Subject: Hovering survey vehicle for small-boat crews

Hello,

We survey harbour walls, moorings and lake beds from small boats. We need a torpedo-shaped autonomous underwater vehicle that runs long survey lines, then stops and inspects a spot closely. We expect to take 20 a year.

It must hold station with no way on, and from rest move up, down and sideways, pitch, and turn on the spot. On survey it should run for 8 hours at 1 m/s. It works in fresh water and in the sea, down to 100 m, with its electronics protected to IP68 at that depth.

Two people launch it by hand, so it may weigh 30 kg at most in air. It must fit our deck locker, 1,500 x 400 x 450 mm inside, ready to dive.

It carries two things of ours:
- A magnetometer and logger cartridge, 57.2 mm in diameter and 320.8 mm long, 0.45 kg, 12 V, 2 W. It needs a watertight housing. The rated payload is 2.5 kg in air, housing included, and we must be able to swap it on deck without opening the vehicle's own dry space.
- An action camera in its 60 m dive housing, 78 mm wide and 60 mm high. The housing hangs on two 3 mm hinge fingers, 6.2 mm between centres, bored for an M5 screw. We want to tilt it by hand from 40 degrees up to 50 degrees down.

If the power fails, it must float up by itself in either water. At the surface it must get a satellite fix and reach us by radio. A crew member must be able to stop all the drives from outside without relying on software. It should recharge overnight, within 12 hours, with the dry space closed.

You will have the usual marine-equipment shop and suppliers: casting, moulding, printing, machining, sheet and tube work, welding, forming, foam and rubber cutting, coating and circuit boards.

Regards,
Survey operations

**Design reasoning**

**What the water asks**

Sizes are in mm; x runs forward from the aft end of the dry hull.

- Pressure at 100 m: 1,025 x 9.81 x 100 = 1.0 MPa.
- Drag at 1 m/s: hull, instrument, ducts and camera show 0.048 m2. With a drag coefficient of 0.6, that is 15 N, or 15 W of useful work and some 30 W at the motors. The antenna's mast adds 1 N, and 2 W at the motors.
- Energy: I budget 67 W in all, so 8 hours takes 536 Wh.
- Lifting: I budget 24 kg, so the handle carries 240 N.

**Hovering without losing the long run**

| Question | Chosen | Rejected | Why it loses |
|---|---|---|---|
| Control | Five fixed thrusters | One screw and moving fins | Fins give no force at rest |
| Body | Slim hull, 180 across | Open frame filling the locker's 400 x 450 | 0.18 m2 at a coefficient of 1 drags 92 N: 92 W before any loss |
| Sideways push | One cross tunnel, main thrusters toed out | Two cross tunnels | A sixth thruster and more length |
| Dry space | Middle only, ends flooded | Dry from end to end | Six tunnel mouths to seal through the pressure wall |
| Motors | Flooded, water-lubricated | Dry, with shaft seals | Five rotating seals at 1.0 MPa |

Vertical tunnels at x 765 and -110 give heave and pitch. The main pair sits beside the tail, 216 apart and toed out 15 degrees. With the centre of mass estimated at x 249, each thrust line passes it at 248; without toe the lever would be 108. The price is 3.4% of forward thrust.

The toe also lets one cross tunnel do without driving the main pair to its peak. Its 35 N acts 303 ahead of the centre of mass and turns the vehicle with 10.6 N m. The main pair cancels that with 21 N each (49 N without toe), one ahead and one astern, and their sideways parts add 11 N to the push.

**Thrust against motor**

All five thrusters use the same type of direct-drive motor: 0.3 N m rated, 0.44 N m peak, 3,300 rpm. That is 104 W and 152 W at the shaft. The 77 propeller runs in an 80 bore, 1.5 clear.

- Tunnels, 35 N: the jet needs about 54 W, 52% of the rated power; whether propeller and tunnel lose less than the rest is to be tested.
- Main pair, 50 N each: the jet needs about 93 W, so this is a short peak.

Two flanged polymer bushes carry the shaft. The bell bears on one flange and a collar on the other, so thrust is taken both ways.

**The dry hull**

The battery sets its length. Thirty-two 21700 cells (4S8P, 14.4 V, 576 Wh), their protection board and end pads take 333. Two tray discs add 12, and caps, sockets and lead loops take 62 and 63 at the ends: 470.

The tube is 180 outside with a 6 wall. Hoop stress is 1.0 x 90 / 6 = 15 MPa, and the long-tube buckling pressure is about 6 MPa. The wall leaves 3.5 under the key slots, and 3.1 at the small detents in their floors.

Each cap is a 15 plate with two O-rings at 20% squeeze. Its centre sees about 33 MPa, before the local rise at the anode's blind screw hole. The sea pushes it in with 23 kN, borne by a shoulder 0.8 wide at under 60 MPa.

Handle and keel screw into blind welded bosses, so between the caps' seals only the antenna pierces the tube. It is potted, so that a broken mast lets no water in.

**Floating, trim and getting home**

About 4.3 litres of PVC foam (200 kg/m3, crushing at 30 bar) fill the ends. The pieces add up to 21.7 kg and displace 22.2 litres. That leaves 0.5 kg of lift in fresh water and 1.1 kg in the sea. The weight lies 18 below the centre of buoyancy, which holds roll. Ballast blocks and sliding trim weights correct each vehicle.

**Stopping it from outside**

A magnet key on the hull holds a reed switch closed in series with the contactor's coil. Sliding the key off opens the contactor and cuts all five drives, with no software involved, unless the contact has welded or the control board is charging the thruster bus. A second key starts the controller.

**Pieces at 20 a year**

Moulds would not repay at this volume, so complex flooded pieces are printed and sealing faces are machined.

| Pieces | Material | Process | What it asks of the shape |
|---|---|---|---|
| Pressure tube, bosses | 6061-T6 | Turned bosses welded on, then bored, milled, hard anodised, painted | Seats bored after welding |
| End caps, motor bases | 6061-T6 | Turned, milled, hard anodised | Round seal grooves on the caps; no thread through their plates |
| Shells, tail cone, liners, ducts, propellers, fairings, saddle | PA12 | Laser-sintered | 0.2 to 0.3 play a side; bow split to fit the printer |
| Handle | 6061-T6 | Milled from flat bar | Cut from both sides and from above |
| Thruster bracket, deck | 6061-T6 | Laser-cut, tapped | Flat |
| Fins, tray discs | Acetal | Laser-cut | Flat |
| Middle side strips | ABS | Laser-cut, bent hot | One curve |
| Payload tube; its caps | 316; acetal | Turned | O-ring seats; the tube's bore eased between them |
| Shafts; skid | 316 | Turned and ground; bent rod | One bend in the skid |
| Foam | PVC foam | Routed, sealed | Flat backs |

The handle's bar is 20 x 8 at mid-grip. Taken as freely supported on screws 210 apart, 240 N gives 66 MPa, a quarter of the alloy's yield. There is 30 under the bar for a gloved hand.

The payload tube is bare 316, so its strap has no coating to wear, and its weight hangs low. With a 3.2 wall all along, the instrument would be 0.1 kg over the rated payload. So the bore is eased from 57.6 to 59.4 over a length of 120 aft of the strap, which saves 0.15 kg. The 2.3 wall left there bears 14 MPa at 100 m, and its long-tube buckling pressure is about 20 MPa. Ballast blocks 25 thick, where 15 would do for the heavier tube, put 0.13 kg back and keep the vehicle level.

**Bought parts and leads**

Bought in are stators, rotors, speed controllers, battery, computer, compass, sounder, lamps, antenna, sensors and wet connectors. Each motor draws up to 14 A; software holds their sum to 50 A, under a 60 A main fuse.

Wet leads end in plugs on the caps. Their loops let bow and stern slide 120 clear. The payload's plug has a larger sleeve than the others, so it fits no other socket. The antenna's lead runs inside a square rail that also keeps the tray upright.

**Assembly and service**

1. Build the motors, then fix them in liners and ducts.
2. Fit antenna and rail in the tube. Build the tray on the aft cap, slide it along the rail, plug in and close the fore cap.
3. Fit keel, saddle and skid.
4. Vacuum-test the hull, plug in the wet leads, slide bow and stern home and screw them on through the side strips.
5. Add keys, fairing, handle, camera, payload and ballast.

To reach the fore cap, take out four screws, slide the bow forward and unplug it. To swap the instrument, unplug it, slacken one strap screw and slide it forward.

**Check against the brief**

The model that follows does not yet have the Doppler log, the second contactor, the longer mast and the second person's hold called for here; all four must be in it before release.

- Moves from rest: thrusters act on every axis asked for; thrust and control to be tested, and the propellers changed if they fall short.
- Holding station: missed in part. Depth, heading and the range to a wall ahead are measured, but under water nothing measures sideways drift in a current. A Doppler velocity log looking down must be added; its price, room and foam are to be worked out, and its power against the 7% energy margin.
- 8 hours at 1 m/s: 576 / 67 = 8.6 hours on a new pack. Drag and power to be tested; the margin is only 7%: 576 / 8 = 72 W leaves 5 W for the Doppler log, the second contactor's coil and the added drag of a longer mast together. A pack that has lost a tenth to age or cold lasts only 7.7 hours, so more cells or a smaller draw must be found.
- 100 m and IP68: stresses are low, in the tube a seventh of what the metal keeps beside the welds and at the caps' shoulders a quarter of yield; seals to be pressure-tested.
- 30 kg: met, 24 kg budgeted and 21.7 kg by adding up the pieces. The handle's 130 grip takes one hand; a hold for the second person is still to be settled and drawn.
- Locker: met, 1,351 x 321 x 372 in 1,500 x 400 x 450, with the camera at its worst tilt.
- Cartridge: it fits with 0.2 clear a side but only 0.1 at each end, so the length is to be tested on the first housing, and the caps' plugs turned shorter if it binds. The 30 W converter supplies its 12 V.
- Payload 2.5 kg: met. Tube 1.6, caps 0.35 and cartridge 0.45 make 2.4 kg.
- Swap on deck: met, by one wet plug and one strap screw, both outside the dry hull.
- Camera tilt: met, 45 degrees up and 60 down for the 40 and 50 asked, with 0.6 left over the fairing at full tilt. The hinge fingers have 0.2 play a side. The camera must come off below 60 m.
- Floats up after a power failure: to be tested. At 21.7 kg it floats in both waters; at the full 24 kg budget it would sink without more foam. There is no drop weight, so half a litre of leakage sinks it in fresh water, and any added mass must be paid for in foam. Whether leakage calls for a drop weight is open, and to be asked of the survey crew.
- Fix and radio: to be tested in a calm and in low waves, still missed in higher ones. Low on the back, the antenna would stand only 25 out of fresh water and 36 out of the sea, and drop out in a chop. Its mast lifts the tip by 81, to 106 and 117, level with the camera. A wave of 150 from trough to crest rises 75 and leaves the 30 dome dry, even if the vehicle does not rise with it. In higher waves it can still drop out; how much longer the mast must be is to be found by trial, and the locker leaves 78 for it.
- Outside stop: missed in part. It works only while the contactor's contact is sound and the control board is not charging the thruster bus through its resistor; the controller looks for a welded contact before it closes the contactor. A second contactor, held by the same key, must feed both the first one and the resistor; its room on the deck, its coil's power and the load on the reed switch are to be worked out.
- Recharge: 40 Ah at 4 A takes 10 hours plus the final taper, through the payload's wet plug; to be tested against 12.
- 20 a year: no moulds needed; the shop's hours for each vehicle are to be worked out.

The keys' magnets disturb the compass, so it is calibrated with both in place. They and the motors also reach the magnetometer: the field there must be worked out against what it tolerates, and the keys or the instrument moved if it is too strong.

design.py (build123d, millimetres) builds the pieces and their assembly, and ends with product, the parts list, where each made piece names the folder of its shop programs. Its other words: bodies: what moves as one, the first standing still; joins: how the copies of a body hold; joints: a tree, each at 0 in the pose drawn; cables: drawn only; order: each copy with the way it comes from, and how far; show: about six seconds of the product at work; yearly: how many are made in a year; spec: the ratings, loads, sizes and flows of such a product; drives: what moves each axis; tools: tool points with their payload; balances: it walks, flies, swims or balances. Part 1 of 3:

FILE: design.py
"""Hovering torpedo-shaped AUV: a dry aluminium mid-body, flooded printed ends and five thrusters."""

import math
from collections import defaultdict
from functools import cache

from build123d import *


# The hull's frame: x forward from the aft end of the pressure tube, y to port, z up from the hull's axis.
# Angles round the hull run from port (0) over the top (90) to starboard (180).
AXIS_Z = 175
HULL_R = 90
PLAY, SHELL_PLAY = 0.2, 0.3  # a side, at printed faces and at those as wide as the hull

# Pressure tube
TUBE_L = 470
TUBE_BORE = 168
MOUTH_BORE, MOUTH_L = 171.2, 17
RELIEF_BORE, RELIEF_W = 172.2, 5.5  # the screw holes open into a groove, 0.4 clear of the O-rings that pass them
DEBURR = 0.15  # inner edge of those holes
SEAT_BORE, SEAT_L = 170, 42  # H8 seal seat
LEAD_IN = 2
FLAT_R = 88.8  # floor of spot faces and screw recesses
CAP_SCREW_IN = 11
AFT_SCREWS, FORE_SCREWS = (90, 240, 300), (45, 135, 225, 319)  # uneven, so that each cap fits one way only
RECESS_L, RECESS_W, RECESS_X, RECESS_ANGLES = 40, 24, 447, (45, 135, 225, 315)
KEY_X, KEY_ANGLE, KEY_W, KEY_L, KEY_FLOOR = (137, 332), 135, 9, 26, 87.5
KEY_FOOT, KEY_RUN_OUT = 14, 30  # a 45 degree dovetail, open downhill, which takes the key one way round
KEY_H, KEY_TONGUE_T, KEY_EYE, KEY_EYE_Y = 6.5, 1.7, 2.5, 9.5
BARB_Y, BARB_H, DETENT_D = -10, 0.8, 3.4
MAGNET_D, MAGNET_T, MAGNET_Y = 6, 4, 4  # NdFeB N42: 48 ampere-turns at a reed that needs 15 at most
DIMPLE_X, DIMPLE_ANGLES, DIMPLE_D, DIMPLE_DEEP = (91, 378), (205, 335), 7, 0.8  # seats for the launch cradle
SHOULDER_DIMPLES = (54, 126)
BOSS_D, GLAND_D, GLAND_SPIGOT, GLAND_TOP = 20, 26, 16, 94
HANDLE_BOSS_X, KEEL_BOSS_X, KEEL_BOSS_PILOT = (125, 335), (180, 316), 3
HANDLE_THREAD, KEEL_THREAD = 12.5, 8.7  # blind: the drill's point stays inside the boss

# End caps, z outward from the tube's end
COLLAR_D, COLLAR_L, COLLAR_BORE = 173.6, 22, 156
LAND_D, PLUG_D, PLUG_L, PLUG_BORE = 170.9, 169.85, 40, 154
WET_FACE, DRY_FACE = -5, -20
GROOVE_D, GROOVE_W, CORD = 164.4, 4.8, 3.5  # radial seal for 3.5 cord, 20% squeeze
GROOVE_Z = (-19, -26)  # the plug's end is in its seat, and centres the cap, before a ring reaches the screw holes
PORT_R, PORT_D = 62, 10.2  # M10 bulkhead fittings
AFT_PORTS = {60: "Relief valve", 120: "Thruster socket", 240: "Thruster socket", 300: "Thruster socket"}
FORE_PORTS = {60: "Depth sensor", 90: "Vent plug", 120: "Thruster socket", 240: "Payload socket", 270: "Wet socket", 300: "Thruster socket"}
HEAD_L, WET_THREAD_L, WET_PLUG_D, WET_PLUG_L = 7, 8, 13, 22
WET_SLEEVE, PAYLOAD_SLEEVE = (10, WET_PLUG_D), (12, 15)  # thread and outside: neither plug goes on the other's socket
PRY_ANGLES, PRY_Z, PRY_W, PRY_R, PRY_CUTTER = (0, 180), (0, -9), 3, 82, 40  # a screwdriver walks the cap out, slot by slot
NOTCH_W, NOTCH_L, SHELL_LUG_R, SHELL_LUG_L = 6, 8, 82, 12  # a lug in each shell's crown seats it one way up only
ANODE_D, ANODE_T, ANODE_THREAD = 25, 10, 7.1
SHELL_SCREW_IN, SHELL_SCREW_ANGLES = 12, (-7, 7, 173, 187)

# Flooded shells
WALL = 4
SHELL_R = HULL_R - WALL
STERN_X, NOSE_X, RED_X = -187, 825, 878  # the bonded seam at NOSE_X keeps the bow within the printer
NOSE = [(NOSE_X, HULL_R), (858, 86), (890, 76.5), (925, 63), (958, 46), (984, 24), (992, 0)]
TAIL = [(STERN_X, HULL_R), (-203, 87), (-225, 77.5), (-280, 50), (-328, 25), (-342, 14), (-347, 0)]
SPIGOT_L, NOSE_SPIGOT_L = 20, 8
CONE_SCREW_X, RED_SCREW_X = -177, 868
TAB_R, TAB_X, TAB_W = 74, 855, 28  # the nose cap's four tabs
STRUT_X, STRUT_T, SOUNDER_PITCH, SOUNDER_FOOT = 842, 6, 60, 4
STRIP_W, STRIP_T, STRIP_GAP = 46, 2, 5
POD_X, POD_ANGLES, POD_OVAL, POD_DEEP, POD_RISE = 861, (52, 128, 232, 308), (33, 19), 12, 7
LAMP_D, LAMP_L, LAMP_TILT = 14, 10, 35
LAMP_STUD_L, LAMP_NUT_DEEP, LAMP_BOSS_D = 25, 28, 20  # one M10 nut holds lamp and pod
SPLITTER_Z, SPLITTER_SIZE, SPLITTER_PITCH = -48, (36, 26, 10), 36  # under the sounder, its sockets toward the nose cap
LAMP_SOCKETS, MICRO_THREAD_L, MICRO_PLUG_L = (24, 15), 6, 16
LAMP_SLEEVE, SOUNDER_SLEEVE = (6, 8), (8, 10)  # thread and outside; a lamp's plug passes the lamp's nut

# Tunnels
BOW_TUNNEL_X, SIDE_TUNNEL_X, STERN_TUNNEL_X = 765, 552, -110
MOUTH_D, GUARD_RING, SPOKE_W = 96, 47, 5
BORE_D, LINER_WALL = 80, 3
EAR_X, EAR_ANGLE = 40, 26
VENT_W, VENT_H = 20, 6  # the shells flood, vent and drain through the rims of the liners

# Thruster, z forward from the back of the spider
POD_D, HUB_L, CONE_TIP = 38, 16, 46
DUCT_D, DUCT_FRONT, DUCT_BACK, TAIL_CONE = 96, 18, -38, (-29.5, -64)
DUCT_X, DUCT_Y, TOE = -307, 108, 15
ARM_ANGLES, PAD_R, PAD_W, PAD_L, PAD_SCREW_R = (45, 135, 225, 315), 41, 8, 12, 46
LEAD_Z, LEAD_R, LEAD_D, LEAD_SLOT = 10, 10.5, 5, 6
PLUG_WAY = WET_PLUG_D + 1
BASE_D, BASE_T, BASE_SCREW_R = 30, 6, 11.5
STEM_D, STEM_END, STEM_STEP_D, SLEEVE_D = 10.95, -17, 14, 7
STATOR_D, STATOR_Z = 26, (-2, -16)
BELL_D, BELL_Z, BELL_FLOOR, PROP_SCREW_R = 33, (-1, -23), -18.1, 10
FLUSH_D, FLUSH_R = 4, 9.5  # through bell and hub: air leaves, and water reaches the bushes
SHAFT_D, SHAFT_END, SHAFT_FLAT = 5, 14, 2
RUN_D, PRESS_D = SHAFT_D - 0.1, SHAFT_D + 0.03  # pressed in, the bushes close by 0.04 and leave 0.06 of play
LOCK_D, LOCK_Z, LOCK_L = 13, 7.1, 6
PROP_D, PROP_PITCH, PROP_BACK, BLADE_Z = 77, 70, -26.5, -14
BLADE = [(14, 20, 2.6), (26, 26, 2), (39, 24, 1.4)]  # radius, chord, thickness
CONE_SEAT = 21

# Tail
FIN_T, FIN_ROOT, FIN_TIP, FIN_BACK, FIN_FRONT, FIN_SWEEP = 4, 10, 102, -348, -245, (25, 28)
FIN_SCREWS = [(-262, 40), (-300, 24)]
WEB_X, WEB_T = -240, 16
FLOOD_HOLES = [(-210, 85, (50, 130, 230, 310)), (-252, 64, (50, 130))]  # x, radius, angles; the aft pair vents the rooms above the web
BRACKET_T, BRACKET_X, BRACKET_SCREW = 6, (-315, -280), (-294, 20)
LUG_ROOT, LUG_END, LUG_T, LUG_W, LUG_SCREW_X, LUG_SCREW_Z = 49, 60, 20, 38, 54.5, (-5, -24)

# Back
FAIRING_TOP, FAIRING_SPLIT, FAIRING_WALL, FAIRING_EDGE = 110, 388, 3, 4
FAIRING = [(70, -28, 513, 102, 30, 40), (90, 20, 465, 74, 23, 33), (FAIRING_TOP, 68, 417, 64, 16, 26)]  # height, from x, to x, width, aft and fore corner radius
WINDOW = (36, 28, 2)
SLIT_W, SLIT_TOP = 6, 105  # the fairing floods and drains through a slit in each flank
CORE_W = 50  # solid under the camera
WELL = (140, 60)  # open down to the hull: 24 beside the bar and 30 under it
HANDLE_X, HANDLE_L, HANDLE_W, HANDLE_EDGE = 230, 250, 20, 3
HANDLE_END_T, HANDLE_T, GRIP_L, GRIP_RELIEF, GRIP_R = 13, 18, 130, 10, 6.5
HANDLE_SEAT, HANDLE_COUNTERBORE = 6, 11
ANTENNA_X, ANTENNA_TOP = 88, 195  # its mast stands through the roof; the tip is 106 out of fresh water and 117 out of the sea
ANTENNA_D, ANTENNA_L, MAST_D, ANTENNA_STUD_L = 22, 30, 14, 12
CAMERA_X, HINGE_Z, CAMERA_SIZE = 383, 122, (40, 78, 60)
FINGER_T, FORK_T, FINGER_PITCH, FINGER_R = 3, 2.8, 6.2, 7.5  # action camera finger mount, M5
MOUNT_T, MOUNT_SCREW = 4, (365, 11)

# Belly
KEEL_Z, KEEL_EDGE = -98.3, 5
KEEL = [(-78, 26, 452, 86, 36, 36), (KEEL_Z, 60, 391, 52, 22, 22)]
KEEL_X, FAIRING_END = (62, 414), 461  # feather edges are cut back
KEEL_GROOVE = (255, 93)  # angle and radius of the bow's cable
PAYLOAD_Z, PAYLOAD_D, PAYLOAD_X, PAYLOAD_L = -138, 64, 105, 367
PAYLOAD_BORE, PAYLOAD_SEAT, PAYLOAD_SCREW_IN = 57.6, 58, 7
PAYLOAD_EASE = [(PAYLOAD_BORE / 2, 45), (29.7, 48), (29.7, 162), (PAYLOAD_BORE / 2, 165)]  # radius, from the aft end: saves weight aft of the strap
PAYLOAD_PLUG_L = 23  # it is in its seat before the O-ring reaches the screw holes
PAYLOAD_MOUTH, PAYLOAD_MOUTH_L = 59, 11.5
PAYLOAD_RELIEF, PAYLOAD_RELIEF_W = 59.6, 4.4  # the screw holes open into a groove, 0.3 clear of the O-ring
PAYLOAD_GROOVE = (54, 12.5, 3.4)  # for 2.5 cord: root, start, width
DOME_L, PAYLOAD_CONE_L, PAYLOAD_TIP_D = 20, 47, 22
PAYLOAD_RIM_L, PAYLOAD_STEP, STOP_T, STOP_W = 12, 3, 6, 20  # a step on the cone meets a toe on the keel
PAYLOAD_PRY_W, PAYLOAD_PRY_DEEP, PAYLOAD_SCREW_ANGLES = 2, 3, (90, 270)
SADDLE_X, SADDLE_W, SADDLE_T, EYE_X = (148, 328), 40, 13, (155, 321)
BAND_X, BAND_W, BAND_T, BAND_SCREW_Y = 286, 34, 6, 44
STRAP_W, STRAP_SLIT = 14, 1  # only the middle of the band's port side clamps; two closed hoops carry the skid
BALLAST_X, BALLAST_SIZE, BALLAST_PITCH = 232, (72, 25, 12), 44
SKID_D, SKID_Y, SKID_Z, SKID_X = 10, 30, PAYLOAD_Z - 29, (20, 462)
SKID_EYES = [(s * SKID_Y, SKID_Z - PAYLOAD_Z) for s in (-1, 1)]
BOOT_TILT = 7
CONNECTOR_X, CONNECTOR_PITCH, CONNECTOR_FOOT = 74, 16, 4
CRADLE_X, CRADLE_L, CRADLE_T = (202, 374), 30, 4

# Tray
DISC_D, DISC_T, DISC_X0, BAY_L = 166, 6, 62, 107
DISC_X = [DISC_X0 + k * (DISC_T + BAY_L) for k in range(4)]
ROD_Y, ROD_Z, ROD_L, ROD_IN = 60, 32, 403, 7
RODS = [(y, z) for z in (-ROD_Z, ROD_Z) for y in (-ROD_Y, ROD_Y)]
SPACER_D, SPACER_WALL, POST_L = 8, 1, DISC_X0 + DRY_FACE
DECK_W, DECK_T, DECK_Z, DECK_TAB = 104, 3, -3, 60
SIDE_WAY_Y, BILGE_WAY = 70, (8, 6)
RAIL_W, RAIL_WALL, RAIL_TOP, RAIL_X = 15, 1, 83.6, (DISC_X0, 410)  # clocks the tray, and shields the antenna's lead
RAIL_Z, RAIL_EDGE, RAIL_PLAY, RAIL_NOTCH_Z = RAIL_TOP - RAIL_W / 2, 0.5, 0.3, 67
RAIL_SLOT_W, RAIL_SLOT_L = 10, 20  # under the antenna: the lead's plug comes down, and is fed forward
RAIL_NOSE_L, RAIL_TIP, RAIL_SPIGOT_L = 16, (3, 5), 10
PLUGS = {"bow lateral": (-SIDE_WAY_Y, 0), "bow vertical": (SIDE_WAY_Y, 0), "depth": (-55, 14), "payload": (55, -14), "nose": (55, 14), "antenna": (34, 64)}
PLUG_BACK, PLUG_THREAD_L, PLUG_FRONT = 14, 13, 19
# The pack: four layers of 4 x 2 cells 21700 (86 x 43 x 72 each), and 31 at its aft end for protection board and socket.
PACK_W, PACK_H, PACK_L, PACK_R, PACK_Z = 90, 47, 319, 12, -41
PACK_PLAY, TRIM_T, TRIM_LIP = 0.5, 1.5, 1  # it slides through windows that are lined with rubber
PACK_PAD_T, PACK_PAD_IN = 10, 2  # squeezed to 7: the pads take up 2.5 either way of pack and spacers
WEIGHT_D, WEIGHT_L, WEIGHT_BORE, WEIGHT_IN = 22, 35, 8.2, 36
REED_R, REED_D, REED_L, REED_OFFSET = 78.5, 6, 26, 8  # offset from the magnet, whose pole lies over one blade
HOLDER_L = DISC_X[1] - KEY_X[0] - REED_OFFSET + REED_L / 2  # both keys lie equally far from a cradle disc
HOLDER_FOOT_T, HOLDER_PITCH, HOLDER_IN = 3, 36, 4.5
ESC_X, ESC_PITCH = 145, 18
POWER_X, POWER_SIZE, POWER_HOLES = 216, (60, 98), (26, 90)
CONTROL_X, CONTROL_SIZE, CONTROL_HOLES = 342, (90, 90), (58, 49)  # Raspberry Pi hole pattern
BOARD_T, STANDOFF_L, STACK_L = 1.6, 8, 22
DECK_UNITS = {"Converter": (273, 24, 46), "Contactor": (266, -25, 38), "Fuse holder": (90, -24, 38)}  # x, y, screw pitch
PACK_PLUG_AT, PACK_PLUG, PACK_SOCKET_DEEP = (90, 27), (22, 10, 16), 8
COMPASS_Z, PROBE_Z, SENSOR_PITCH = 57, -71, 26  # a leak probe's tip is 2 above the bilge

# Buoyancy: 4.3 litres of closed-cell subsea PVC foam, 200 kg/m3, for 190 m in service and 30 bar to crush, sealed with epoxy paint
# With it and both ballast blocks, 21.7 kg displace 22.2 litres: level, 2% light in fresh water and 5% in the sea, the weight 18 below the centre of buoyancy.
FOAM_X, FOAM_END = SIDE_TUNNEL_X + MOUTH_D / 2 + LINER_WALL, BOW_TUNNEL_X - MOUTH_D / 2 - LINER_WALL
FOAM_T, FOAM_FLAT, FOAM_RAIL = (FOAM_END - FOAM_X) / 2, -46, (11, 4)
CHEEK_X, CHEEK_T, CHEEK_FLAT, CHEEK_H, CHEEK_WAY, MAIN_WAY_Z = -165, 70, 52, 128, 17, -36
WEDGE_END, WEDGE_Z = -122, -24  # behind the stern tunnel, above the main thrusters' leads
TAIL_FOAM = [(64, 12), (71, 25), (76, 35), (81, 74)]  # radius, height from the webs
TAIL_FOAM_W, TAIL_WAY_R, TAIL_WAY_W, TAIL_WAY_ANGLES = 154, 45, 20, (222, 318)
GROMMET_D, GROMMET_L = PLUG_WAY, 15

# Screws: pitch, clearance hole
METRIC = {2.5: (0.45, 2.9), 3: (0.5, 3.4), 4: (0.7, 4.5), 5: (0.8, 5.5), 6: (1, 6.6), 10: (1.5, PORT_D)}
SUNK_HEAD = 2.24  # ISO 10642, in diameters
FORM_HEAD, FORM_PILOT = 6, 2.4  # 3 mm thread-forming screws

UP, DOWN = (Align.CENTER, Align.CENTER, Align.MIN), (Align.CENTER, Align.CENTER, Align.MAX)
CUT = Mode.SUBTRACT
ALONG_X = Location(Plane.YZ)


# ---------------------------------------------------------------- places

def polar(r, angle):
    return r * math.cos(math.radians(angle)), r * math.sin(math.radians(angle))


def radial(x, angle, r):
    """A place on the hull: z points outward, x forward."""
    return Location(Plane((x, *polar(r, angle)), (1, 0, 0), (0, *polar(1, angle))))


def spoke(z, angle, r):
    """A place round a piece's z axis: z points outward, x along that axis."""
    return Location(Plane((*polar(r, angle), z), (0, 0, 1), (*polar(1, angle), 0)))


def corners(pitch):
    return [(a * pitch[0] / 2, b * pitch[1] / 2) for a in (-1, 1) for b in (-1, 1)]


def meridian(rows, inset=0):
    """The outline of nose or tail, inset below the skin."""
    way = math.copysign(1, rows[-1][0] - rows[0][0])
    ends = [Vector(way, 0), Vector(0, -1)]
    skin = Edge.make_spline([Vector(p) for p in rows], ends)
    if not inset:
        return skin
    spots = [(skin @ (k / 14), skin % (k / 14)) for k in range(15)]
    return Edge.make_spline([p + Vector(t.Y, -t.X) * way * inset for p, t in spots], ends)


def on_nose(x, angle, out=0):
    """A place on the curved nose: z is square to the skin."""
    skin = meridian(NOSE)
    t = min((k / 400 for k in range(400)), key=lambda t: abs((skin @ t).X - x))
    slope = math.degrees(math.atan2(-(skin % t).Y, (skin % t).X))
    return radial((skin @ t).X, angle, (skin @ t).Y) * Rot(0, slope, 0) * Pos(0, 0, out)


def duct_place(side):
    """Main thruster, side -1 to starboard: z forward and toed out, x inboard."""
    along, across = polar(1, TOE)
    middle = Location(Plane((DUCT_X, side * DUCT_Y, 0), (across, -side * along, 0), (along, side * across, 0)))
    return middle * Pos(0, 0, -(DUCT_FRONT + DUCT_BACK) / 2)


def lug_screws(side):
    return [(duct_place(side) * Pos(LUG_SCREW_X, 0, z)).position for z in LUG_SCREW_Z]


def ears(r):
    """The eight screws of a tunnel liner, in the liner's frame."""
    return [radial(x, end + lean, r) for end in (90, 270) for lean in (-EAR_ANGLE, EAR_ANGLE) for x in (-EAR_X, EAR_X)]


def strip_screws(x):
    return [radial(x, a, HULL_R + STRIP_T - 0.3) for a in SHELL_SCREW_ANGLES]


BOW_TUNNEL, SIDE_TUNNEL, STERN_TUNNEL = radial(BOW_TUNNEL_X, 270, 0), radial(SIDE_TUNNEL_X, 0, 0), radial(STERN_TUNNEL_X, 90, 0)
AFT_CAP, FORE_CAP = Location(Plane((0, 0, 0), (0, -1, 0), (-1, 0, 0))), Pos(TUBE_L, 0, 0) * ALONG_X
TUBE_SCREWS = [radial(CAP_SCREW_IN, a, HULL_R - PLAY) for a in AFT_SCREWS] + [radial(TUBE_L - CAP_SCREW_IN, a, FLAT_R) for a in FORE_SCREWS]
TUBE_HOLE_ENDS = [radial(x, a, RELIEF_BORE / 2) for x, angles in ((CAP_SCREW_IN, AFT_SCREWS), (TUBE_L - CAP_SCREW_IN, FORE_SCREWS)) for a in angles]
DIMPLES = [radial(x, a, HULL_R) for x in DIMPLE_X for a in DIMPLE_ANGLES] + [radial(DIMPLE_X[1], a, HULL_R) for a in SHOULDER_DIMPLES]
KEY_PLACES = [radial(x, KEY_ANGLE, KEY_FLOOR) for x in KEY_X]  # y points uphill
DETENTS = [at * Pos(0, BARB_Y, 0) for at in KEY_PLACES]
GLAND = radial(ANTENNA_X, 90, FLAT_R)
BOSSES = [(x, 90) for x in HANDLE_BOSS_X] + [(x, 270) for x in KEEL_BOSS_X]
POD_PLACES = [on_nose(POD_X, a) for a in POD_ANGLES]
RED_SCREWS = [on_nose(RED_SCREW_X, a, STRIP_T - 0.3) for a in SHELL_SCREW_ANGLES]
RED_INSERT = -13.5
SOUNDER_SCREWS = [Pos(STRUT_X + STRUT_T, s * SOUNDER_PITCH / 2, 0) * ALONG_X for s in (-1, 1)]
LAMP_PLACE = Pos(11, 0, 2.5) * Rot(0, LAMP_TILT, 0)
LAMP_NUTS = [at * LAMP_PLACE * Pos(0, 0, -LAMP_NUT_DEEP) * Rot(180, 0, 0) for at in POD_PLACES]
SPLITTER = Pos(STRUT_X + STRUT_T, 0, SPLITTER_Z) * ALONG_X
SPLITTER_SCREWS = [SPLITTER * Pos(0, s * SPLITTER_PITCH / 2, 3) for s in (-1, 1)]
PAD_SCREWS = [spoke(PAD_L / 2, a, PAD_SCREW_R) for a in ARM_ANGLES]
LEAD_OUT = spoke(LEAD_Z, 270, DUCT_D / 2 + 2)
FIN_SCREW_PLACES = [Pos(x, -WEB_T / 2, s * z) * Rot(90, 0, 0) for s in (1, -1) for x, z in FIN_SCREWS]
BRACKET_SCREWS = [Pos(BRACKET_SCREW[0], s * BRACKET_SCREW[1], WEB_T / 2) for s in (-1, 1)]
MOUNT_SCREWS = [Pos(MOUNT_SCREW[0], s * MOUNT_SCREW[1], FAIRING_TOP) for s in (-1, 1)]
SADDLE_SCREWS = [radial(x, 270, -PAYLOAD_Z - PAYLOAD_D / 2 - PLAY) for x in KEEL_BOSS_X]
BAND_SCREW = Pos(BAND_X, BAND_SCREW_Y, PAYLOAD_Z - 7) * Rot(180, 0, 0)
BALLAST_PLACES = [Pos(BALLAST_X, s * SADDLE_W / 2, KEEL_Z - SADDLE_T / 2) * Rot(-s * 90, 0, 0) for s in (-1, 1)]
BALLAST_SCREWS = [at * Pos(s * BALLAST_PITCH / 2, 0, 0) for at in BALLAST_PLACES for s in (-1, 1)]
CONNECTOR_SCREWS = [Pos(CONNECTOR_X, s * CONNECTOR_PITCH / 2, KEEL_Z) * Rot(180, 0, 0) for s in (-1, 1)]
BOW_CABLE_X, BOW_CABLE_ANGLE = 504, 218
BOW_CABLE_HOLE = radial(BOW_CABLE_X, BOW_CABLE_ANGLE, HULL_R - WALL / 2) * Rot(0, -50, 0)
CONE_CABLE_HOLES = [radial(-256, a, 60) for a in (225, 315)]
WINDOW_SLOPE = math.degrees(math.atan2(FAIRING_TOP - FAIRING[0][0], FAIRING[-1][1] - FAIRING[0][1]))
WINDOW_PLACE = Pos(FAIRING[-1][1], 0, FAIRING_TOP) * Rot(0, -WINDOW_SLOPE, 0) * Pos(-WINDOW[0] / 2 - 5, 0, 0)


# ---------------------------------------------------------------- features

def holes(places, d, depth, above=0):
    """Plain holes, down each place's z."""
    with Locations(*[at * Pos(0, 0, above) for at in places]):
        Cylinder(d / 2, depth + above, align=DOWN, mode=CUT)


def posts(places, d, depth):
    with Locations(*places):
        Cylinder(d / 2, depth, align=DOWN)


def drill_points(places, d, depth):
    with Locations(*[at * Pos(0, 0, -depth) for at in places]):
        Cone(0, d / 2, 0.3 * d, align=DOWN, mode=CUT)


def drill_depth(d, thread):
    return thread + 1.6 * METRIC[d][0]


def tapped(places, d, thread):
    """Blind tapped holes."""
    core = d - METRIC[d][0]
    holes(places, d, thread, 1)
    holes(places, core, drill_depth(d, thread))
    drill_points(places, core, drill_depth(d, thread))


def countersunk(places, d, depth, head=None):
    head, clear = head or SUNK_HEAD * d, METRIC[d][1]
    holes(places, clear, depth)
    holes(places, head, 0, 3)
    with Locations(*places):
        Cone(clear / 2, head / 2, (head - clear) / 2, align=DOWN, mode=CUT)


def turned(*outline, mode=Mode.ADD):
    """Revolves (radius, z) points about z."""
    with BuildSketch(Plane.XZ) as section:
        Polygon(*outline, align=None)
    revolve(section.sketch, Axis.Z, mode=mode)


def sleeve(x0, x1, r, bore=0, mode=Mode.ADD):
    """A tube along the hull's axis."""
    with BuildSketch(Plane.YZ.offset(x0)) as section:
        Circle(r)
        if bore:
            Circle(bore, mode=CUT)
    extrude(section.sketch, x1 - x0, mode=mode)


def block(x, y, z, mode=Mode.ADD):
    """A box between pairs of coordinates."""
    with Locations((sum(x) / 2, sum(y) / 2, sum(z) / 2)):
        Box(abs(x[1] - x[0]), abs(y[1] - y[0]), abs(z[1] - z[0]), mode=mode)


def hexagon(flats, z, height, mode=Mode.ADD):
    with BuildSketch(Plane.XY.offset(z)) as section:
        RegularPolygon(flats / 2, 6, major_radius=False)
    extrude(section.sketch, height, mode=mode)


def pry_slots(angles, r, z, width):
    """Slots for a screwdriver, sawn in to radius r."""
    with BuildSketch(Plane.XY.offset(z)) as slots:
        with Locations(*[polar(r + PRY_CUTTER / 2, a) for a in angles]):
            Circle(PRY_CUTTER / 2)
    extrude(slots.sketch, width, mode=CUT)


def shell_lug(rim, way):
    """The lug in a shell's crown, for the notch in a collar that ends at x = rim; way: where that collar lies."""
    tip = rim + way * (NOTCH_L - NOTCH_W / 2)
    with BuildSketch(Plane.XY.offset(SHELL_LUG_R)) as lug:
        with Locations((tip - way * SHELL_LUG_L / 2, 0)):
            SlotCenterToCenter(SHELL_LUG_L, NOTCH_W - 2 * SHELL_PLAY)
    extrude(lug.sketch, HULL_R - 2 - SHELL_LUG_R)


def collar_notch(at):
    """A round-ended notch in a collar's rim; at: on the rim, x along the collar and out of it."""
    with BuildSketch(Plane(at)) as notch:
        SlotOverall(2 * NOTCH_L, NOTCH_W)
    extrude(notch.sketch, -15, mode=CUT)


def ogive(rows, inset=0):
    """Nose or tail as a solid, inset below the skin."""
    line = meridian(rows, inset)
    foot = Vector(rows[0][0], 0)
    with BuildPart() as body:
        revolve(Face(Wire([line, Edge.make_line(line @ 1, foot), Edge.make_line(foot, line @ 0)])).rotate(Axis.X, 90), Axis.X)
    return body.part


def tunnel_mouths(at):
    """Six-spoked guards at both ends of a tunnel, and the screws of its liner."""
    with BuildSketch(Plane(at)) as guard:
        Circle(MOUTH_D / 2)
        Circle(GUARD_RING / 2, mode=CUT)
        with PolarLocations(0, 3, angular_range=180):
            Rectangle(MOUTH_D + 2, SPOKE_W, mode=CUT)
        fillet(guard.vertices().filter_by(lambda v: abs(v.Y) > 1), 2.5)
        Circle(GUARD_RING / 2 - SPOKE_W)
    extrude(guard.sketch, HULL_R + 1, both=True, mode=CUT)
    countersunk([at * ear for ear in ears(HULL_R - PLAY)], 3, WALL + 1, FORM_HEAD)


def oval(at, grow, depth, above=0, mode=Mode.ADD):
    """The outline of a lamp pod, pushed into the nose."""
    with BuildSketch(Plane(at * Pos(0, 0, above))) as outline:
        Ellipse(POD_OVAL[0] + grow, POD_OVAL[1] + grow)
    extrude(outline.sketch, -depth - above, mode=mode)


def blister(rows, edge, inset=0):
    """A fairing's body, lofted through its plans."""
    plans = []
    for z, x0, x1, width, *radii in rows:
        with BuildSketch(Plane.XY.offset(z - inset)) as plan:
            with Locations(((x0 + x1) / 2, 0)):
                Rectangle(x1 - x0 - 2 * inset, width - 2 * inset)
            for end, r in zip((0, -1), radii):
                fillet(plan.vertices().group_by(Axis.X)[end], r - inset)
        plans.append(plan.sketch)
    with BuildPart() as body:
        loft(plans, ruled=len(plans) == 2)
        crown = min(body.faces().filter_by(Plane.XY), key=lambda f: f.area)
        fillet(crown.edges(), edge - inset)
    return body.part


# ---------------------------------------------------------------- pressure hull

def relieved_mouth(mouth, relief, middle, width):
    """(radius, depth) of a tube's lead-in and of the groove at its screw holes; no flank is steeper than 20 degrees."""
    near, far = middle - width / 2, middle + width / 2
    return [(mouth / 2 + 0.4, 0), (mouth / 2, 1.2), (mouth / 2, near - 1.5), (relief / 2, near), (relief / 2, far)]


def deburred(places, d):
    """Breaks the inner edge of screw holes; places: on the bore, z outward."""
    with Locations(*[at * Pos(0, 0, DEBURR) for at in places]):
        Cone(METRIC[d][1] / 2 + 3 * DEBURR, METRIC[d][1] / 2, 3 * DEBURR, align=DOWN, mode=CUT)


def tube_bore():
    """(radius, depth) from either end of the pressure tube."""
    return [*relieved_mouth(MOUTH_BORE, RELIEF_BORE, CAP_SCREW_IN, RELIEF_W), (SEAT_BORE / 2, MOUTH_L), (SEAT_BORE / 2, SEAT_L), (TUBE_BORE / 2, SEAT_L + LEAD_IN)]


KEY_END = (KEY_L - KEY_W) / 2


def make_pressure_tube():
    with BuildPart() as tube:
        with BuildSketch():
            Polygon((0, HULL_R), *[(x, r) for r, x in tube_bore()], *[(TUBE_L - x, r) for r, x in tube_bore()[::-1]], (TUBE_L, HULL_R), align=None)
        revolve(axis=Axis.X)
        with BuildSketch(*[radial(RECESS_X, a, FLAT_R) for a in RECESS_ANGLES]):
            RectangleRounded(RECESS_L, RECESS_W, 3.5)
        extrude(amount=3, mode=CUT)
        with BuildSketch(*KEY_PLACES):
            with Locations((0, (KEY_END - KEY_RUN_OUT) / 2)):
                SlotCenterToCenter(KEY_END + KEY_RUN_OUT, KEY_FOOT, rotation=90)
        extrude(amount=3, taper=45, mode=CUT)
        drill_points(DETENTS, DETENT_D, 0)
        holes([radial(x, a, FLAT_R) for x, a in BOSSES], BOSS_D + 0.4, 0, 3)
        holes([GLAND], GLAND_D + 0.4, 0, 3)
        holes([GLAND], GLAND_SPIGOT, 8)
        holes(DIMPLES, DIMPLE_D, DIMPLE_DEEP, 1)
        drill_points(DIMPLES, DIMPLE_D, DIMPLE_DEEP)
        countersunk(TUBE_SCREWS, 4, 6)
        deburred(TUBE_HOLE_ENDS, 4)
    return tube.part


HANDLE_BOSS_H, KEEL_BOSS_H = FAIRING_TOP - FAIRING_WALL - FLAT_R, KEEL_BOSS_PILOT - KEEL_Z - FLAT_R
GLAND_H, GLAND_IN = GLAND_TOP - FLAT_R, 4.5


def boss_outline(d, height):
    return [(d / 2, 0), (d / 2, height - 0.5), (d / 2 - 0.5, height)]


def boss(height, d, thread):
    with BuildPart() as part:
        turned((0, 0), *boss_outline(BOSS_D, height), (0, height))
        tapped([Pos(0, 0, height)], d, thread)
    return part.part


def make_handle_boss():
    return boss(HANDLE_BOSS_H, 6, HANDLE_THREAD)


def make_keel_boss():
    return boss(KEEL_BOSS_H, 5, KEEL_THREAD)


def gland_spigot():
    r = GLAND_SPIGOT / 2 - 0.05
    return [(r - 0.3, -GLAND_IN), (r, 0.3 - GLAND_IN), (r, 0)]


def make_gland_boss():
    with BuildPart() as part:
        turned((0, -GLAND_IN), *gland_spigot(), *boss_outline(GLAND_D, GLAND_H), (0, GLAND_H))
        Hole(5)  # M10
    return part.part


def cap_plug():
    """(radius, z) of the cap's outside, from its inner end to the shoulder."""
    return [(PLUG_D / 2 - 0.7, -PLUG_L), (PLUG_D / 2, LEAD_IN - PLUG_L), (PLUG_D / 2, 1 - MOUTH_L), (LAND_D / 2, 2 - MOUTH_L), (LAND_D / 2, 0)]


def cap_collar():
    return [(COLLAR_D / 2 - 0.8, COLLAR_L), (COLLAR_D / 2, COLLAR_L - 0.8), (COLLAR_D / 2, 0)]


CAP_THREAD, ROD_THREAD = 11, ROD_IN + 1.5


def end_cap(screws, ports, rods):
    with BuildPart() as cap:
        turned((0, DRY_FACE), (PLUG_BORE / 2, DRY_FACE), (PLUG_BORE / 2, -PLUG_L), *cap_plug(), *cap_collar()[::-1],
               (COLLAR_BORE / 2, COLLAR_L), (COLLAR_BORE / 2, WET_FACE), (0, WET_FACE))
        for z in GROOVE_Z:
            turned((GROOVE_D / 2, z), (GROOVE_D / 2, z - GROOVE_W), (HULL_R, z - GROOVE_W), (HULL_R, z), mode=CUT)
        holes([Pos(*polar(PORT_R, a), 0) for a in ports], PORT_D, PLUG_L)
        tapped([Pos(0, 0, WET_FACE)], 4, ANODE_THREAD)
        for z in PRY_Z:
            pry_slots(PRY_ANGLES, PRY_R, z, PRY_W)
        collar_notch(spoke(COLLAR_L, 90, HULL_R))
        tapped([spoke(-CAP_SCREW_IN, a, LAND_D / 2) for a in screws], 4, CAP_THREAD)
        holes([spoke(SHELL_SCREW_IN, a, HULL_R) for a in SHELL_SCREW_ANGLES], 4, 15)
        if rods:
            tapped([Pos(y, z, DRY_FACE) * Rot(180, 0, 0) for y, z in rods], 5, ROD_THREAD)
    return cap.part


def make_aft_cap():
    return end_cap(AFT_SCREWS, AFT_PORTS, RODS)


def make_fore_cap():
    return end_cap(FORE_SCREWS, FORE_PORTS, [])


# ---------------------------------------------------------------- shells, in the hull's frame

def make_bow_shell():
    with BuildPart() as shell:
        sleeve(TUBE_L, NOSE_X, HULL_R, SHELL_R)
        sleeve(TUBE_L, TUBE_L + COLLAR_L + 0.5, COLLAR_D / 2 + SHELL_PLAY, mode=CUT)
        shell_lug(TUBE_L + COLLAR_L, -1)
        side = math.sqrt(SHELL_R ** 2 - FOAM_FLAT ** 2) + 0.5
        for s in (-1, 1):  # rails: the foam lies on them between the two liners, and slides out aft
            block((FOAM_X, FOAM_END), (s * (side - FOAM_RAIL[0]), s * side), (FOAM_FLAT, FOAM_FLAT - FOAM_RAIL[1]))
        tunnel_mouths(SIDE_TUNNEL)
        tunnel_mouths(BOW_TUNNEL)
        holes(strip_screws(TUBE_L + SHELL_SCREW_IN), 4.5, 8)
        holes([BOW_CABLE_HOLE], 9, 12, 12)
        with BuildSketch(Plane(radial(TUBE_L, BOW_CABLE_ANGLE, SHELL_R - 1))):  # the shell slides over the keel's lead
            SlotOverall(2 * (BOW_CABLE_X - TUBE_L), LEAD_SLOT)
        extrude(amount=2 * WALL, mode=CUT)
    return shell.part


def make_stern_shell():
    with BuildPart() as shell:
        sleeve(STERN_X, 0, HULL_R, SHELL_R)
        sleeve(-COLLAR_L - 0.5, 0, COLLAR_D / 2 + SHELL_PLAY, mode=CUT)
        shell_lug(-COLLAR_L, 1)
        shell_lug(STERN_X + SPIGOT_L, -1)
        tunnel_mouths(STERN_TUNNEL)
        holes(strip_screws(-SHELL_SCREW_IN) + strip_screws(CONE_SCREW_X), 4.5, 8)
    return shell.part


def make_nose_shell():
    with BuildPart() as shell:
        sleeve(NOSE_X, RED_X, HULL_R + 1)
        add(ogive(NOSE, WALL), mode=CUT)
        sleeve(TAB_X, RED_X, HULL_R + 1, TAB_R)
        sleeve(NOSE_X, NOSE_X + WALL, HULL_R + 1, SHELL_R - WALL)
        block((STRUT_X, STRUT_X + STRUT_T), (-HULL_R, HULL_R), (-TAB_W / 2, TAB_W / 2))  # carries the sounder
        block((STRUT_X, STRUT_X + STRUT_T), (-TAB_W / 2, TAB_W / 2), (-HULL_R, 0))  # and the splitter
        for at in POD_PLACES:
            oval(at, 2.5, POD_DEEP + 2.5)
        posts(LAMP_NUTS, LAMP_BOSS_D, LAMP_NUT_DEEP / 2)
        block((RED_X, NOSE[-1][0]), (-100, 100), (-100, 100), CUT)
        add(ogive(NOSE), mode=Mode.INTERSECT)
        sleeve(NOSE_X - NOSE_SPIGOT_L, NOSE_X, SHELL_R - SHELL_PLAY, SHELL_R - WALL)
        for at in POD_PLACES:
            oval(at, PLAY, POD_DEEP, 5, CUT)
        holes([at * LAMP_PLACE for at in POD_PLACES], 10 + 2 * SHELL_PLAY, LAMP_NUT_DEEP + 1)
        holes(RED_SCREWS, 4.5, 15)
        holes(SOUNDER_SCREWS, 5, STRUT_T)
        holes([Pos(STRUT_X + STRUT_T, 0, 0) * ALONG_X], SOUNDER_SLEEVE[1] + 2, STRUT_T)  # each lead's plug passes its hole
        holes([SPLITTER], PLUG_WAY, STRUT_T)
        holes(SPLITTER_SCREWS, 2.3, STRUT_T + 3)
    return shell.part


def make_nose_cap():
    with BuildPart() as cap:
        add(ogive(NOSE))
        block((NOSE_X - 1, RED_X), (-100, 100), (-100, 100), CUT)
        add(ogive(NOSE, WALL), mode=CUT)
        with BuildPart() as tabs:
            block((TAB_X, RED_X + 5), (-HULL_R, HULL_R), (-TAB_W / 2, TAB_W / 2))
            block((TAB_X, RED_X + 5), (-TAB_W / 2, TAB_W / 2), (-HULL_R, HULL_R))
            sleeve(TAB_X, RED_X + 5, TAB_R - PLAY, TAB_R - 11, Mode.INTERSECT)
            sleeve(RED_X, RED_X + 5, TAB_R + 2.5, TAB_R - 5)
        for at in POD_PLACES:
            oval(at, 0.5, POD_DEEP + 6, 5, CUT)
        holes([at * Pos(0, 0, RED_INSERT) for at in RED_SCREWS], 5, 12, 4)
    return cap.part


def make_tail_cone():
    with BuildPart() as cone:
        add(ogive(TAIL))
        with BuildPart(mode=CUT):
            add(ogive(TAIL, WALL))
            block((FIN_BACK, WEB_X), (-WEB_T / 2, WEB_T / 2), (-HULL_R, HULL_R), CUT)
            block((FIN_BACK, WEB_X), (-HULL_R, HULL_R), (-WEB_T / 2, WEB_T / 2), CUT)
            block((FIN_BACK, BRACKET_X[0] - 4), (-HULL_R, HULL_R), (-HULL_R, HULL_R), CUT)
        sleeve(STERN_X - 5, STERN_X, SHELL_R + 2, SHELL_R - WALL)
        sleeve(STERN_X, STERN_X + SPIGOT_L, SHELL_R - SHELL_PLAY, SHELL_R - WALL)
        collar_notch(radial(STERN_X + SPIGOT_L, 90, HULL_R))
        inserts = [radial(CONE_SCREW_X, a, SHELL_R - 0.5) for a in SHELL_SCREW_ANGLES]
        posts(inserts, 11, 8)
        holes(inserts, 5, 9, 1)
        posts([at * Pos(0, 0, -WEB_T + 1) for at in FIN_SCREW_PLACES], 9, 7)
        for s in (-1, 1):
            block((FIN_BACK - 1, FIN_FRONT + PLAY), (-FIN_T / 2 - PLAY, FIN_T / 2 + PLAY), (s * FIN_ROOT, s * HULL_R), CUT)
        block((BRACKET_X[0] - PLAY, BRACKET_X[1] + PLAY), (-HULL_R, HULL_R), (-BRACKET_T / 2 - PLAY, BRACKET_T / 2 + PLAY), CUT)
        holes(FIN_SCREW_PLACES, 3.9, WEB_T / 2)
        holes(FIN_SCREW_PLACES, 2.8, WEB_T + 7)
        holes(BRACKET_SCREWS, 4.5, WEB_T / 2)
        holes(FIN_SCREW_PLACES + BRACKET_SCREWS, 8, 0, 50)
        holes(CONE_CABLE_HOLES, GROMMET_D, 8, 8)
        holes([radial(x, a, r) for x, r, angles in FLOOD_HOLES for a in angles], 5, 8, 4)
        holes([Pos(FIN_BACK + 10, 0, 0) * Rot(90, 0, 0)], 6, 25, 25)  # eye for the recovery line
    return cone.part


def make_lamp_pod():
    with BuildPart() as pod:
        with BuildSketch():
            Ellipse(POD_OVAL[0] + 9, POD_OVAL[1] + 6)
            split(bisect_by=Plane.XZ)
        revolve(axis=Axis.X)
        crown = pod.part.moved(Pos(0, 0, POD_RISE - POD_OVAL[1] - 6))
    with BuildPart() as pod:
        oval(Pos(0, 0, 0), 0, POD_DEEP, POD_RISE + 1)
        add(crown, mode=Mode.INTERSECT)
        holes([LAMP_PLACE], LAMP_D + PLAY, LAMP_L, 8)
        holes([LAMP_PLACE], 10 + 2 * PLAY, LAMP_NUT_DEEP)
    return pod.part


def strip(x0, x1):
    """A length of the starboard rubbing strip."""
    sleeve(x0, x1, HULL_R + STRIP_T, HULL_R)
    block((x0, x1), (-100, 0), (-STRIP_W / 2, STRIP_W / 2), Mode.INTERSECT)


def strip_holes(places):
    holes(places, 4.5, 4)
    holes(places, 8.4, 0, 2)


def make_stern_strip():
    with BuildPart() as part:
        strip(STERN_X + 1, -STRIP_GAP)
        strip_holes(strip_screws(CONE_SCREW_X)[2:] + strip_screws(-SHELL_SCREW_IN)[2:])
    return part.part


MID_STRIP_ARC = 2 * math.degrees(math.asin(STRIP_W / 2 / (HULL_R + STRIP_T)))


def make_mid_strip():
    with BuildPart() as part:
        with BuildSketch():
            with Locations((TUBE_L / 2, HULL_R + STRIP_T / 2)):
                Rectangle(TUBE_L - 2 * STRIP_GAP, STRIP_T)
        revolve(axis=Axis.X, revolution_arc=MID_STRIP_ARC)
    return part.part


def make_short_strip():
    with BuildPart() as part:
        strip(TUBE_L + STRIP_GAP, SIDE_TUNNEL_X)
        holes([SIDE_TUNNEL], MOUTH_D, 100)
        strip_holes(strip_screws(TUBE_L + SHELL_SCREW_IN)[2:])
    return part.part


def make_bow_strip():
    with BuildPart() as part:
        add(ogive(NOSE, -STRIP_T))
        add(ogive(NOSE, -0.05), mode=CUT)
        sleeve(SIDE_TUNNEL_X, NOSE_X, HULL_R + STRIP_T, HULL_R + 0.05)
        block((SIDE_TUNNEL_X, RED_X - 1), (-100, 0), (-STRIP_W / 2, STRIP_W / 2), Mode.INTERSECT)
        holes([SIDE_TUNNEL], MOUTH_D, 100)
        strip_holes(RED_SCREWS[2:])
    return part.part


def fin_outline():
    return [(FIN_BACK, FIN_ROOT), (FIN_FRONT, FIN_ROOT), (FIN_FRONT, FIN_TIP - FIN_SWEEP[1]), (FIN_FRONT - FIN_SWEEP[0], FIN_TIP), (FIN_BACK, FIN_TIP)]


def make_fin():
    with BuildPart() as fin:
        with BuildSketch() as outline:
            Polygon(*fin_outline(), align=None)
            fillet(outline.vertices().group_by(Axis.Y)[-1], 3)
            with Locations(*FIN_SCREWS):
                Circle(2, mode=CUT)
        extrude(amount=FIN_T)
    return fin.part


def bracket_holes():
    return [(at.position.X, at.position.Y) for at in BRACKET_SCREWS] + [(p.X, p.Y) for side in (-1, 1) for p in lug_screws(side)]


def make_thruster_bracket():
    root = (duct_place(1) * Pos(LUG_ROOT + PLAY, 0, 0)).position
    half = [(x, root.Y + (x - root.X) * math.tan(math.radians(TOE))) for x in BRACKET_X]
    with BuildPart() as bracket:
        with BuildSketch() as outline:
            Polygon(*[(x, -y) for x, y in half], *half[::-1], align=None)
            fillet(outline.vertices(), 2)
            with Locations(*bracket_holes()):
                Circle(2, mode=CUT)  # M4
        extrude(amount=BRACKET_T)
    return bracket.part


# ---------------------------------------------------------------- thrusters

def pad_seats():
    """Four grooves that the spider slides down to their shoulders, and its screws."""
    with BuildSketch() as grooves:
        with PolarLocations(0, 2, ARM_ANGLES[0], 180):
            Rectangle(DUCT_D, PAD_W + 2 * PLAY)
        Circle(PAD_R + PLAY, mode=Mode.INTERSECT)
    extrude(grooves.sketch, 60, mode=CUT)
    countersunk(PAD_SCREWS, 3, 7, FORM_HEAD)


def lead_slot(z, r):
    """An open slot from radius r outward, which the lead drops into from height z."""
    with BuildSketch(Plane.XZ.offset(r)) as slot:
        with Locations((0, (LEAD_Z + z) / 2)):
            SlotCenterToCenter(abs(z - LEAD_Z), LEAD_SLOT, rotation=90)
    extrude(slot.sketch, 12, mode=CUT)


def make_tunnel_liner():
    bore, mouth, flare = BORE_D / 2, MOUTH_D / 2, (46, 66)
    inside = [(mouth, -HULL_R), (mouth, -flare[1]), (bore, -flare[0]), (bore, flare[0]), (mouth, flare[1]), (mouth, HULL_R)]
    outside = [(r + LINER_WALL, z) for r, z in inside]
    with BuildPart() as liner:
        turned((0, -HULL_R), *outside[:3], (bore + LINER_WALL, -5), (PAD_SCREW_R + PLAY, -2), (PAD_SCREW_R + PLAY, HUB_L),
               (bore + LINER_WALL, HUB_L + 3), *outside[3:], (0, HULL_R))
        posts(ears(HULL_R), 10, 16)
        turned((0, -HULL_R), *inside, (0, HULL_R), mode=CUT)
        sleeve(-60, 60, SHELL_R - SHELL_PLAY, mode=Mode.INTERSECT)
        for s in (-1, 1):
            block((-60, 60), (-VENT_W / 2, VENT_W / 2), (s * (SHELL_R - VENT_H), s * HULL_R), CUT)
        holes(ears(HULL_R), FORM_PILOT, 14)
        pad_seats()
        holes([LEAD_OUT], PLUG_WAY, 14)
    return liner.part


def make_duct():
    bore, r = BORE_D / 2, DUCT_D / 2
    with BuildPart() as duct:
        with BuildSketch(Plane.XZ) as foil:
            with BuildLine():
                Polyline((bore + 3, DUCT_BACK), (bore + 1, DUCT_BACK), (bore, DUCT_BACK + 10), (bore, DUCT_FRONT - 4))
                ThreePointArc((bore, DUCT_FRONT - 4), (bore + 4, DUCT_FRONT), (r, DUCT_FRONT - 4))
                Line((r, DUCT_FRONT - 4), (r, -8))
                TangentArc((r, -8), (bore + 3, DUCT_BACK), tangent=(0, -1))
            make_face()
        revolve(axis=Axis.Z)
        with BuildSketch(Plane.XZ):
            with BuildLine():
                Polyline((0, TAIL_CONE[1]), (0, TAIL_CONE[0]), (POD_D / 2, TAIL_CONE[0]))
                Spline((POD_D / 2, TAIL_CONE[0]), (14, TAIL_CONE[1] + 13), (0, TAIL_CONE[1]), tangents=[(0, -1), (-1, -0.3)])
            make_face()
        revolve(axis=Axis.Z)
        with BuildSketch(*[spoke((TAIL_CONE[0] + DUCT_BACK) / 2, a, 15) for a in ARM_ANGLES]):  # vanes
            SlotOverall(7.5, 2.4)
        extrude(amount=bore + 2 - 15)
        with BuildSketch(Plane.YZ.offset(bore + 2)):  # fork for the bracket
            with Locations((0, sum(LUG_SCREW_Z) / 2)):
                RectangleRounded(LUG_T, LUG_W, 3)
        extrude(amount=LUG_END - bore - 2)
        block((LUG_ROOT, LUG_END), (-BRACKET_T / 2 - PLAY, BRACKET_T / 2 + PLAY), (DUCT_BACK, DUCT_FRONT), CUT)
        holes([Pos(LUG_SCREW_X, 0, z) * Rot(90, 0, 0) for z in LUG_SCREW_Z], 4.5, LUG_T, LUG_T)
        pad_seats()
        lead_slot(DUCT_FRONT, bore - 2)
    return duct.part


def make_port_duct():
    return mirror(make_duct(), Plane.XZ)


BASE_SCREWS = [Pos(s * BASE_SCREW_R, 0, CONE_SEAT) for s in (-1, 1)]
PROP_SCREWS = [Pos(s * PROP_SCREW_R, 0, PROP_BACK) * Rot(180, 0, 0) for s in (-1, 1)]

FLUSH_HOLES = [Pos(*polar(FLUSH_R, a), BELL_FLOOR) for a in ARM_ANGLES]

def make_spider():
    with BuildPart() as spider:
        Cylinder(POD_D / 2, HUB_L, align=UP)
        with BuildSketch(*[spoke(PAD_L / 2 + 0.5, a, BASE_D / 2) for a in ARM_ANGLES]):
            Ellipse(PAD_L / 2 - 1, 2)
        extrude(amount=PAD_R - BASE_D / 2 - 5)
        with BuildSketch():
            with PolarLocations(PAD_R - 3, 4, ARM_ANGLES[0]):
                RectangleRounded(14, PAD_W, 3)
            Circle(PAD_R, mode=Mode.INTERSECT)
        extrude(amount=PAD_L)
        holes([Pos(0, 0, BASE_T)], BASE_D + 2 * PLAY, BASE_T)
        Hole(LOCK_D / 2 + 1)
        holes(BASE_SCREWS, 3.4, CONE_SEAT)
        holes([Pos(0, -LEAD_R, LEAD_Z + 3.5)], 7, 8)
        lead_slot(0, LEAD_R)
        holes(PAD_SCREWS, FORM_PILOT, 13.5)
    return spider.part


def dome(z0, z1, straight):
    """A round-nosed end of the motor's pod."""
    way = math.copysign(1, z1 - z0)
    with BuildSketch(Plane.XZ) as section:
        with BuildLine():
            Polyline((0, z1), (0, z0), (POD_D / 2, z0), (POD_D / 2, z0 + way * straight))
            Spline((POD_D / 2, z0 + way * straight), (0.36 * POD_D, z1 - 0.33 * (z1 - z0 - way * straight)), (0, z1), tangents=[(0, way), (-1, 0)])
        make_face()
    revolve(section.sketch, Axis.Z)


def make_motor_cone():
    with BuildPart() as cone:
        dome(HUB_L, CONE_TIP, 7)
        posts([Pos(0, 0, HUB_L)], LOCK_D + 2 - 2 * PLAY, 1.5)
        holes(BASE_SCREWS, 3.4, CONE_SEAT)
        holes(BASE_SCREWS, 6.2, 0, CONE_TIP)
    return cone.part


def propeller(hand, spinner):
    """hand: 1 right, -1 left."""
    with BuildPart() as blade:
        for r, chord, thick in BLADE:
            with BuildSketch(Plane.YZ.offset(r)):
                with Locations((0, BLADE_Z)):
                    SlotOverall(chord, thick, rotation=hand * math.degrees(math.atan2(PROP_PITCH, math.tau * r)))
        loft()
        Cylinder(PROP_D / 2, 100, mode=Mode.INTERSECT)
    with BuildPart() as prop:
        if spinner:
            dome(BELL_Z[0], -CONE_TIP + 4, BELL_Z[0] - PROP_BACK)
        else:
            posts([Pos(0, 0, BELL_Z[0])], POD_D, BELL_Z[0] - PROP_BACK)
        with PolarLocations(0, 3, 30):
            add(blade.part)
        holes([Pos(0, 0, 0)], BELL_D + 2 * PLAY, -BELL_Z[1])
        holes(PROP_SCREWS, 3.4, 5)
        holes(FLUSH_HOLES, FLUSH_D, CONE_TIP)
        if spinner:
            holes(PROP_SCREWS, 6.4, 0, 20)
    return prop.part


def make_right_propeller():
    return propeller(1, False)


def make_left_propeller():
    return mirror(propeller(1, False), Plane.XZ)


def make_tunnel_propeller():
    return propeller(1, True)


def stem_outline():
    """(radius, z) of the motor base, from the end of its bearing tube."""
    return [(STEM_D / 2 - 0.4, STEM_END), (STEM_D / 2, STEM_END + 0.4), (STEM_D / 2, STATOR_Z[0]), (STEM_STEP_D / 2, STATOR_Z[0]),
            (STEM_STEP_D / 2, 0), (BASE_D / 2, 0), (BASE_D / 2, BASE_T)]


def make_motor_base():
    with BuildPart() as base:
        r = SLEEVE_D / 2
        turned((r + 0.3, STEM_END), *stem_outline(), (r + 0.3, BASE_T), (r, BASE_T - 0.3), (r, STEM_END + 0.3))
        holes([Pos(s * BASE_SCREW_R, 0, BASE_T) for s in (-1, 1)], 3, BASE_T)  # M3
        with BuildSketch():  # open to the rim: the stator comes on with its lead
            SlotCenterPoint((0, -BASE_D), (0, -LEAD_R), LEAD_SLOT)
        extrude(amount=BASE_T, mode=CUT)
    return base.part


def make_motor_shaft():
    with BuildPart() as shaft:
        turned((0, BELL_Z[1]), (PRESS_D / 2 - 0.3, BELL_Z[1]), (PRESS_D / 2, BELL_Z[1] + 0.3), (PRESS_D / 2, BELL_FLOOR), (RUN_D / 2, BELL_FLOOR),
               (RUN_D / 2, SHAFT_END - 0.3), (RUN_D / 2 - 0.3, SHAFT_END), (0, SHAFT_END))
        block((SHAFT_FLAT, SHAFT_D), (-SHAFT_D, SHAFT_D), (LOCK_Z + 0.5, SHAFT_END), CUT)
    return shaft.part


def make_shaft_collar():
    with BuildPart() as collar:
        Cylinder(LOCK_D / 2, LOCK_L, align=UP)
        Hole(SHAFT_D / 2)
        holes([spoke(LOCK_L / 2, 0, LOCK_D / 2)], 3, LOCK_D / 2)  # M3
    return collar.part


def make_stator():
    with BuildPart() as stator:
        with BuildSketch(Plane.XY.offset(STATOR_Z[1])):
            Circle(STATOR_D / 2)
            with PolarLocations(STATOR_D / 2 - 2, 9, 10):
                Rectangle(6, 1.6, mode=CUT)
            Circle(5.5, mode=CUT)
        extrude(amount=STATOR_Z[0] - STATOR_Z[1])
        posts([Pos(0, -LEAD_R, LEAD_Z + 2.5)], 4.2, LEAD_Z + 2.5 - STATOR_Z[0])  # potted lead-out
    return stator.part


def make_rotor():
    with BuildPart() as rotor:
        posts([Pos(0, 0, BELL_Z[0])], BELL_D, BELL_Z[0] - BELL_Z[1])
        with BuildSketch(Plane.XY.offset(BELL_FLOOR)):  # twelve magnets stand between the gaps
            Circle(STATOR_D / 2 + 0.5)
            with PolarLocations(STATOR_D / 2 + 0.5, 12):
                Rectangle(3, 1.2)
        extrude(amount=-BELL_FLOOR, mode=CUT)
        Hole(SHAFT_D / 2)
        holes(PROP_SCREWS, 3, BELL_FLOOR - PROP_BACK)
        holes(FLUSH_HOLES, FLUSH_D, BELL_FLOOR - PROP_BACK)
    return rotor.part


def make_sleeve_bearing():
    with BuildPart() as bush:
        turned((SHAFT_D / 2, 1), (SHAFT_D / 2, -4), (SLEEVE_D / 2 + 0.02, -4), (SLEEVE_D / 2 + 0.02, 0), (5.5, 0), (5.5, 1))
    return bush.part


# ---------------------------------------------------------------- back

PEGS = [Pos(FAIRING_SPLIT, s * 20, FAIRING_TOP - 11) * ALONG_X for s in (-1, 1)]


@cache
def fairing():
    """The dorsal fairing before it is parted."""
    with BuildPart() as body:
        add(blister(FAIRING, FAIRING_EDGE))
        with BuildPart(mode=CUT):
            add(blister(FAIRING, FAIRING_EDGE, FAIRING_WALL))
            block((MOUNT_SCREW[0] - 8, FAIRING_SPLIT + 6), (-CORE_W / 2, CORE_W / 2), (70, 120), CUT)
        sleeve(-40, TUBE_L + 60, HULL_R + 0.1, mode=CUT)
        block((0, FAIRING_END), (-60, 60), (60, 120), Mode.INTERSECT)
        with BuildSketch(Plane.XY.offset(HULL_R)):
            with Locations((HANDLE_X, 0)):
                RectangleRounded(*WELL, 12)
        extrude(amount=30, mode=CUT)
        holes([Pos(x, 0, FAIRING_TOP) for x in HANDLE_BOSS_X], 6.6, FAIRING_WALL + 1)
        holes([Pos(ANTENNA_X, 0, FAIRING_TOP)], ANTENNA_D + 1, FAIRING_WALL + 1)
        holes(MOUNT_SCREWS, 5, 10)
        for s in (-1, 1):
            block((FAIRING_SPLIT - SLIT_W, FAIRING_SPLIT), (s * (CORE_W / 2 + 1), s * 50), (70, SLIT_TOP), CUT)
        holes([Pos(FAIRING_SPLIT + 7, 0, FAIRING_TOP - 6) * ALONG_X], 4, 40)  # air leaves the nose
        with BuildSketch(Plane(WINDOW_PLACE)):
            RectangleRounded(WINDOW[0] + 2 * PLAY, WINDOW[1] + 2 * PLAY, 4)
        extrude(amount=WINDOW[2] - 0.4, both=True, mode=CUT)
        with BuildSketch(Plane(WINDOW_PLACE)):
            RectangleRounded(WINDOW[0] - 6, WINDOW[1] - 6, 2)
        extrude(amount=-5, mode=CUT)
    return body.part


def make_dorsal_fairing():
    with BuildPart() as part:
        add(fairing())
        block((FAIRING_SPLIT, TUBE_L + 40), (-50, 50), (70, 120), CUT)
        holes(PEGS, 6 + 2 * PLAY, 6)
    return part.part


def make_fairing_nose():
    with BuildPart() as part:
        add(fairing())
        block((0, FAIRING_SPLIT), (-50, 50), (70, 120), CUT)
        posts(PEGS, 6, 5)
    return part.part


def make_strobe_window():
    with BuildPart() as window:
        with BuildSketch():
            RectangleRounded(*WINDOW[:2], 4)
        extrude(amount=WINDOW[2])
    return window.part


HANDLE_SCREWS = [Pos(x - HANDLE_X, 0, HANDLE_SEAT) for x in HANDLE_BOSS_X]
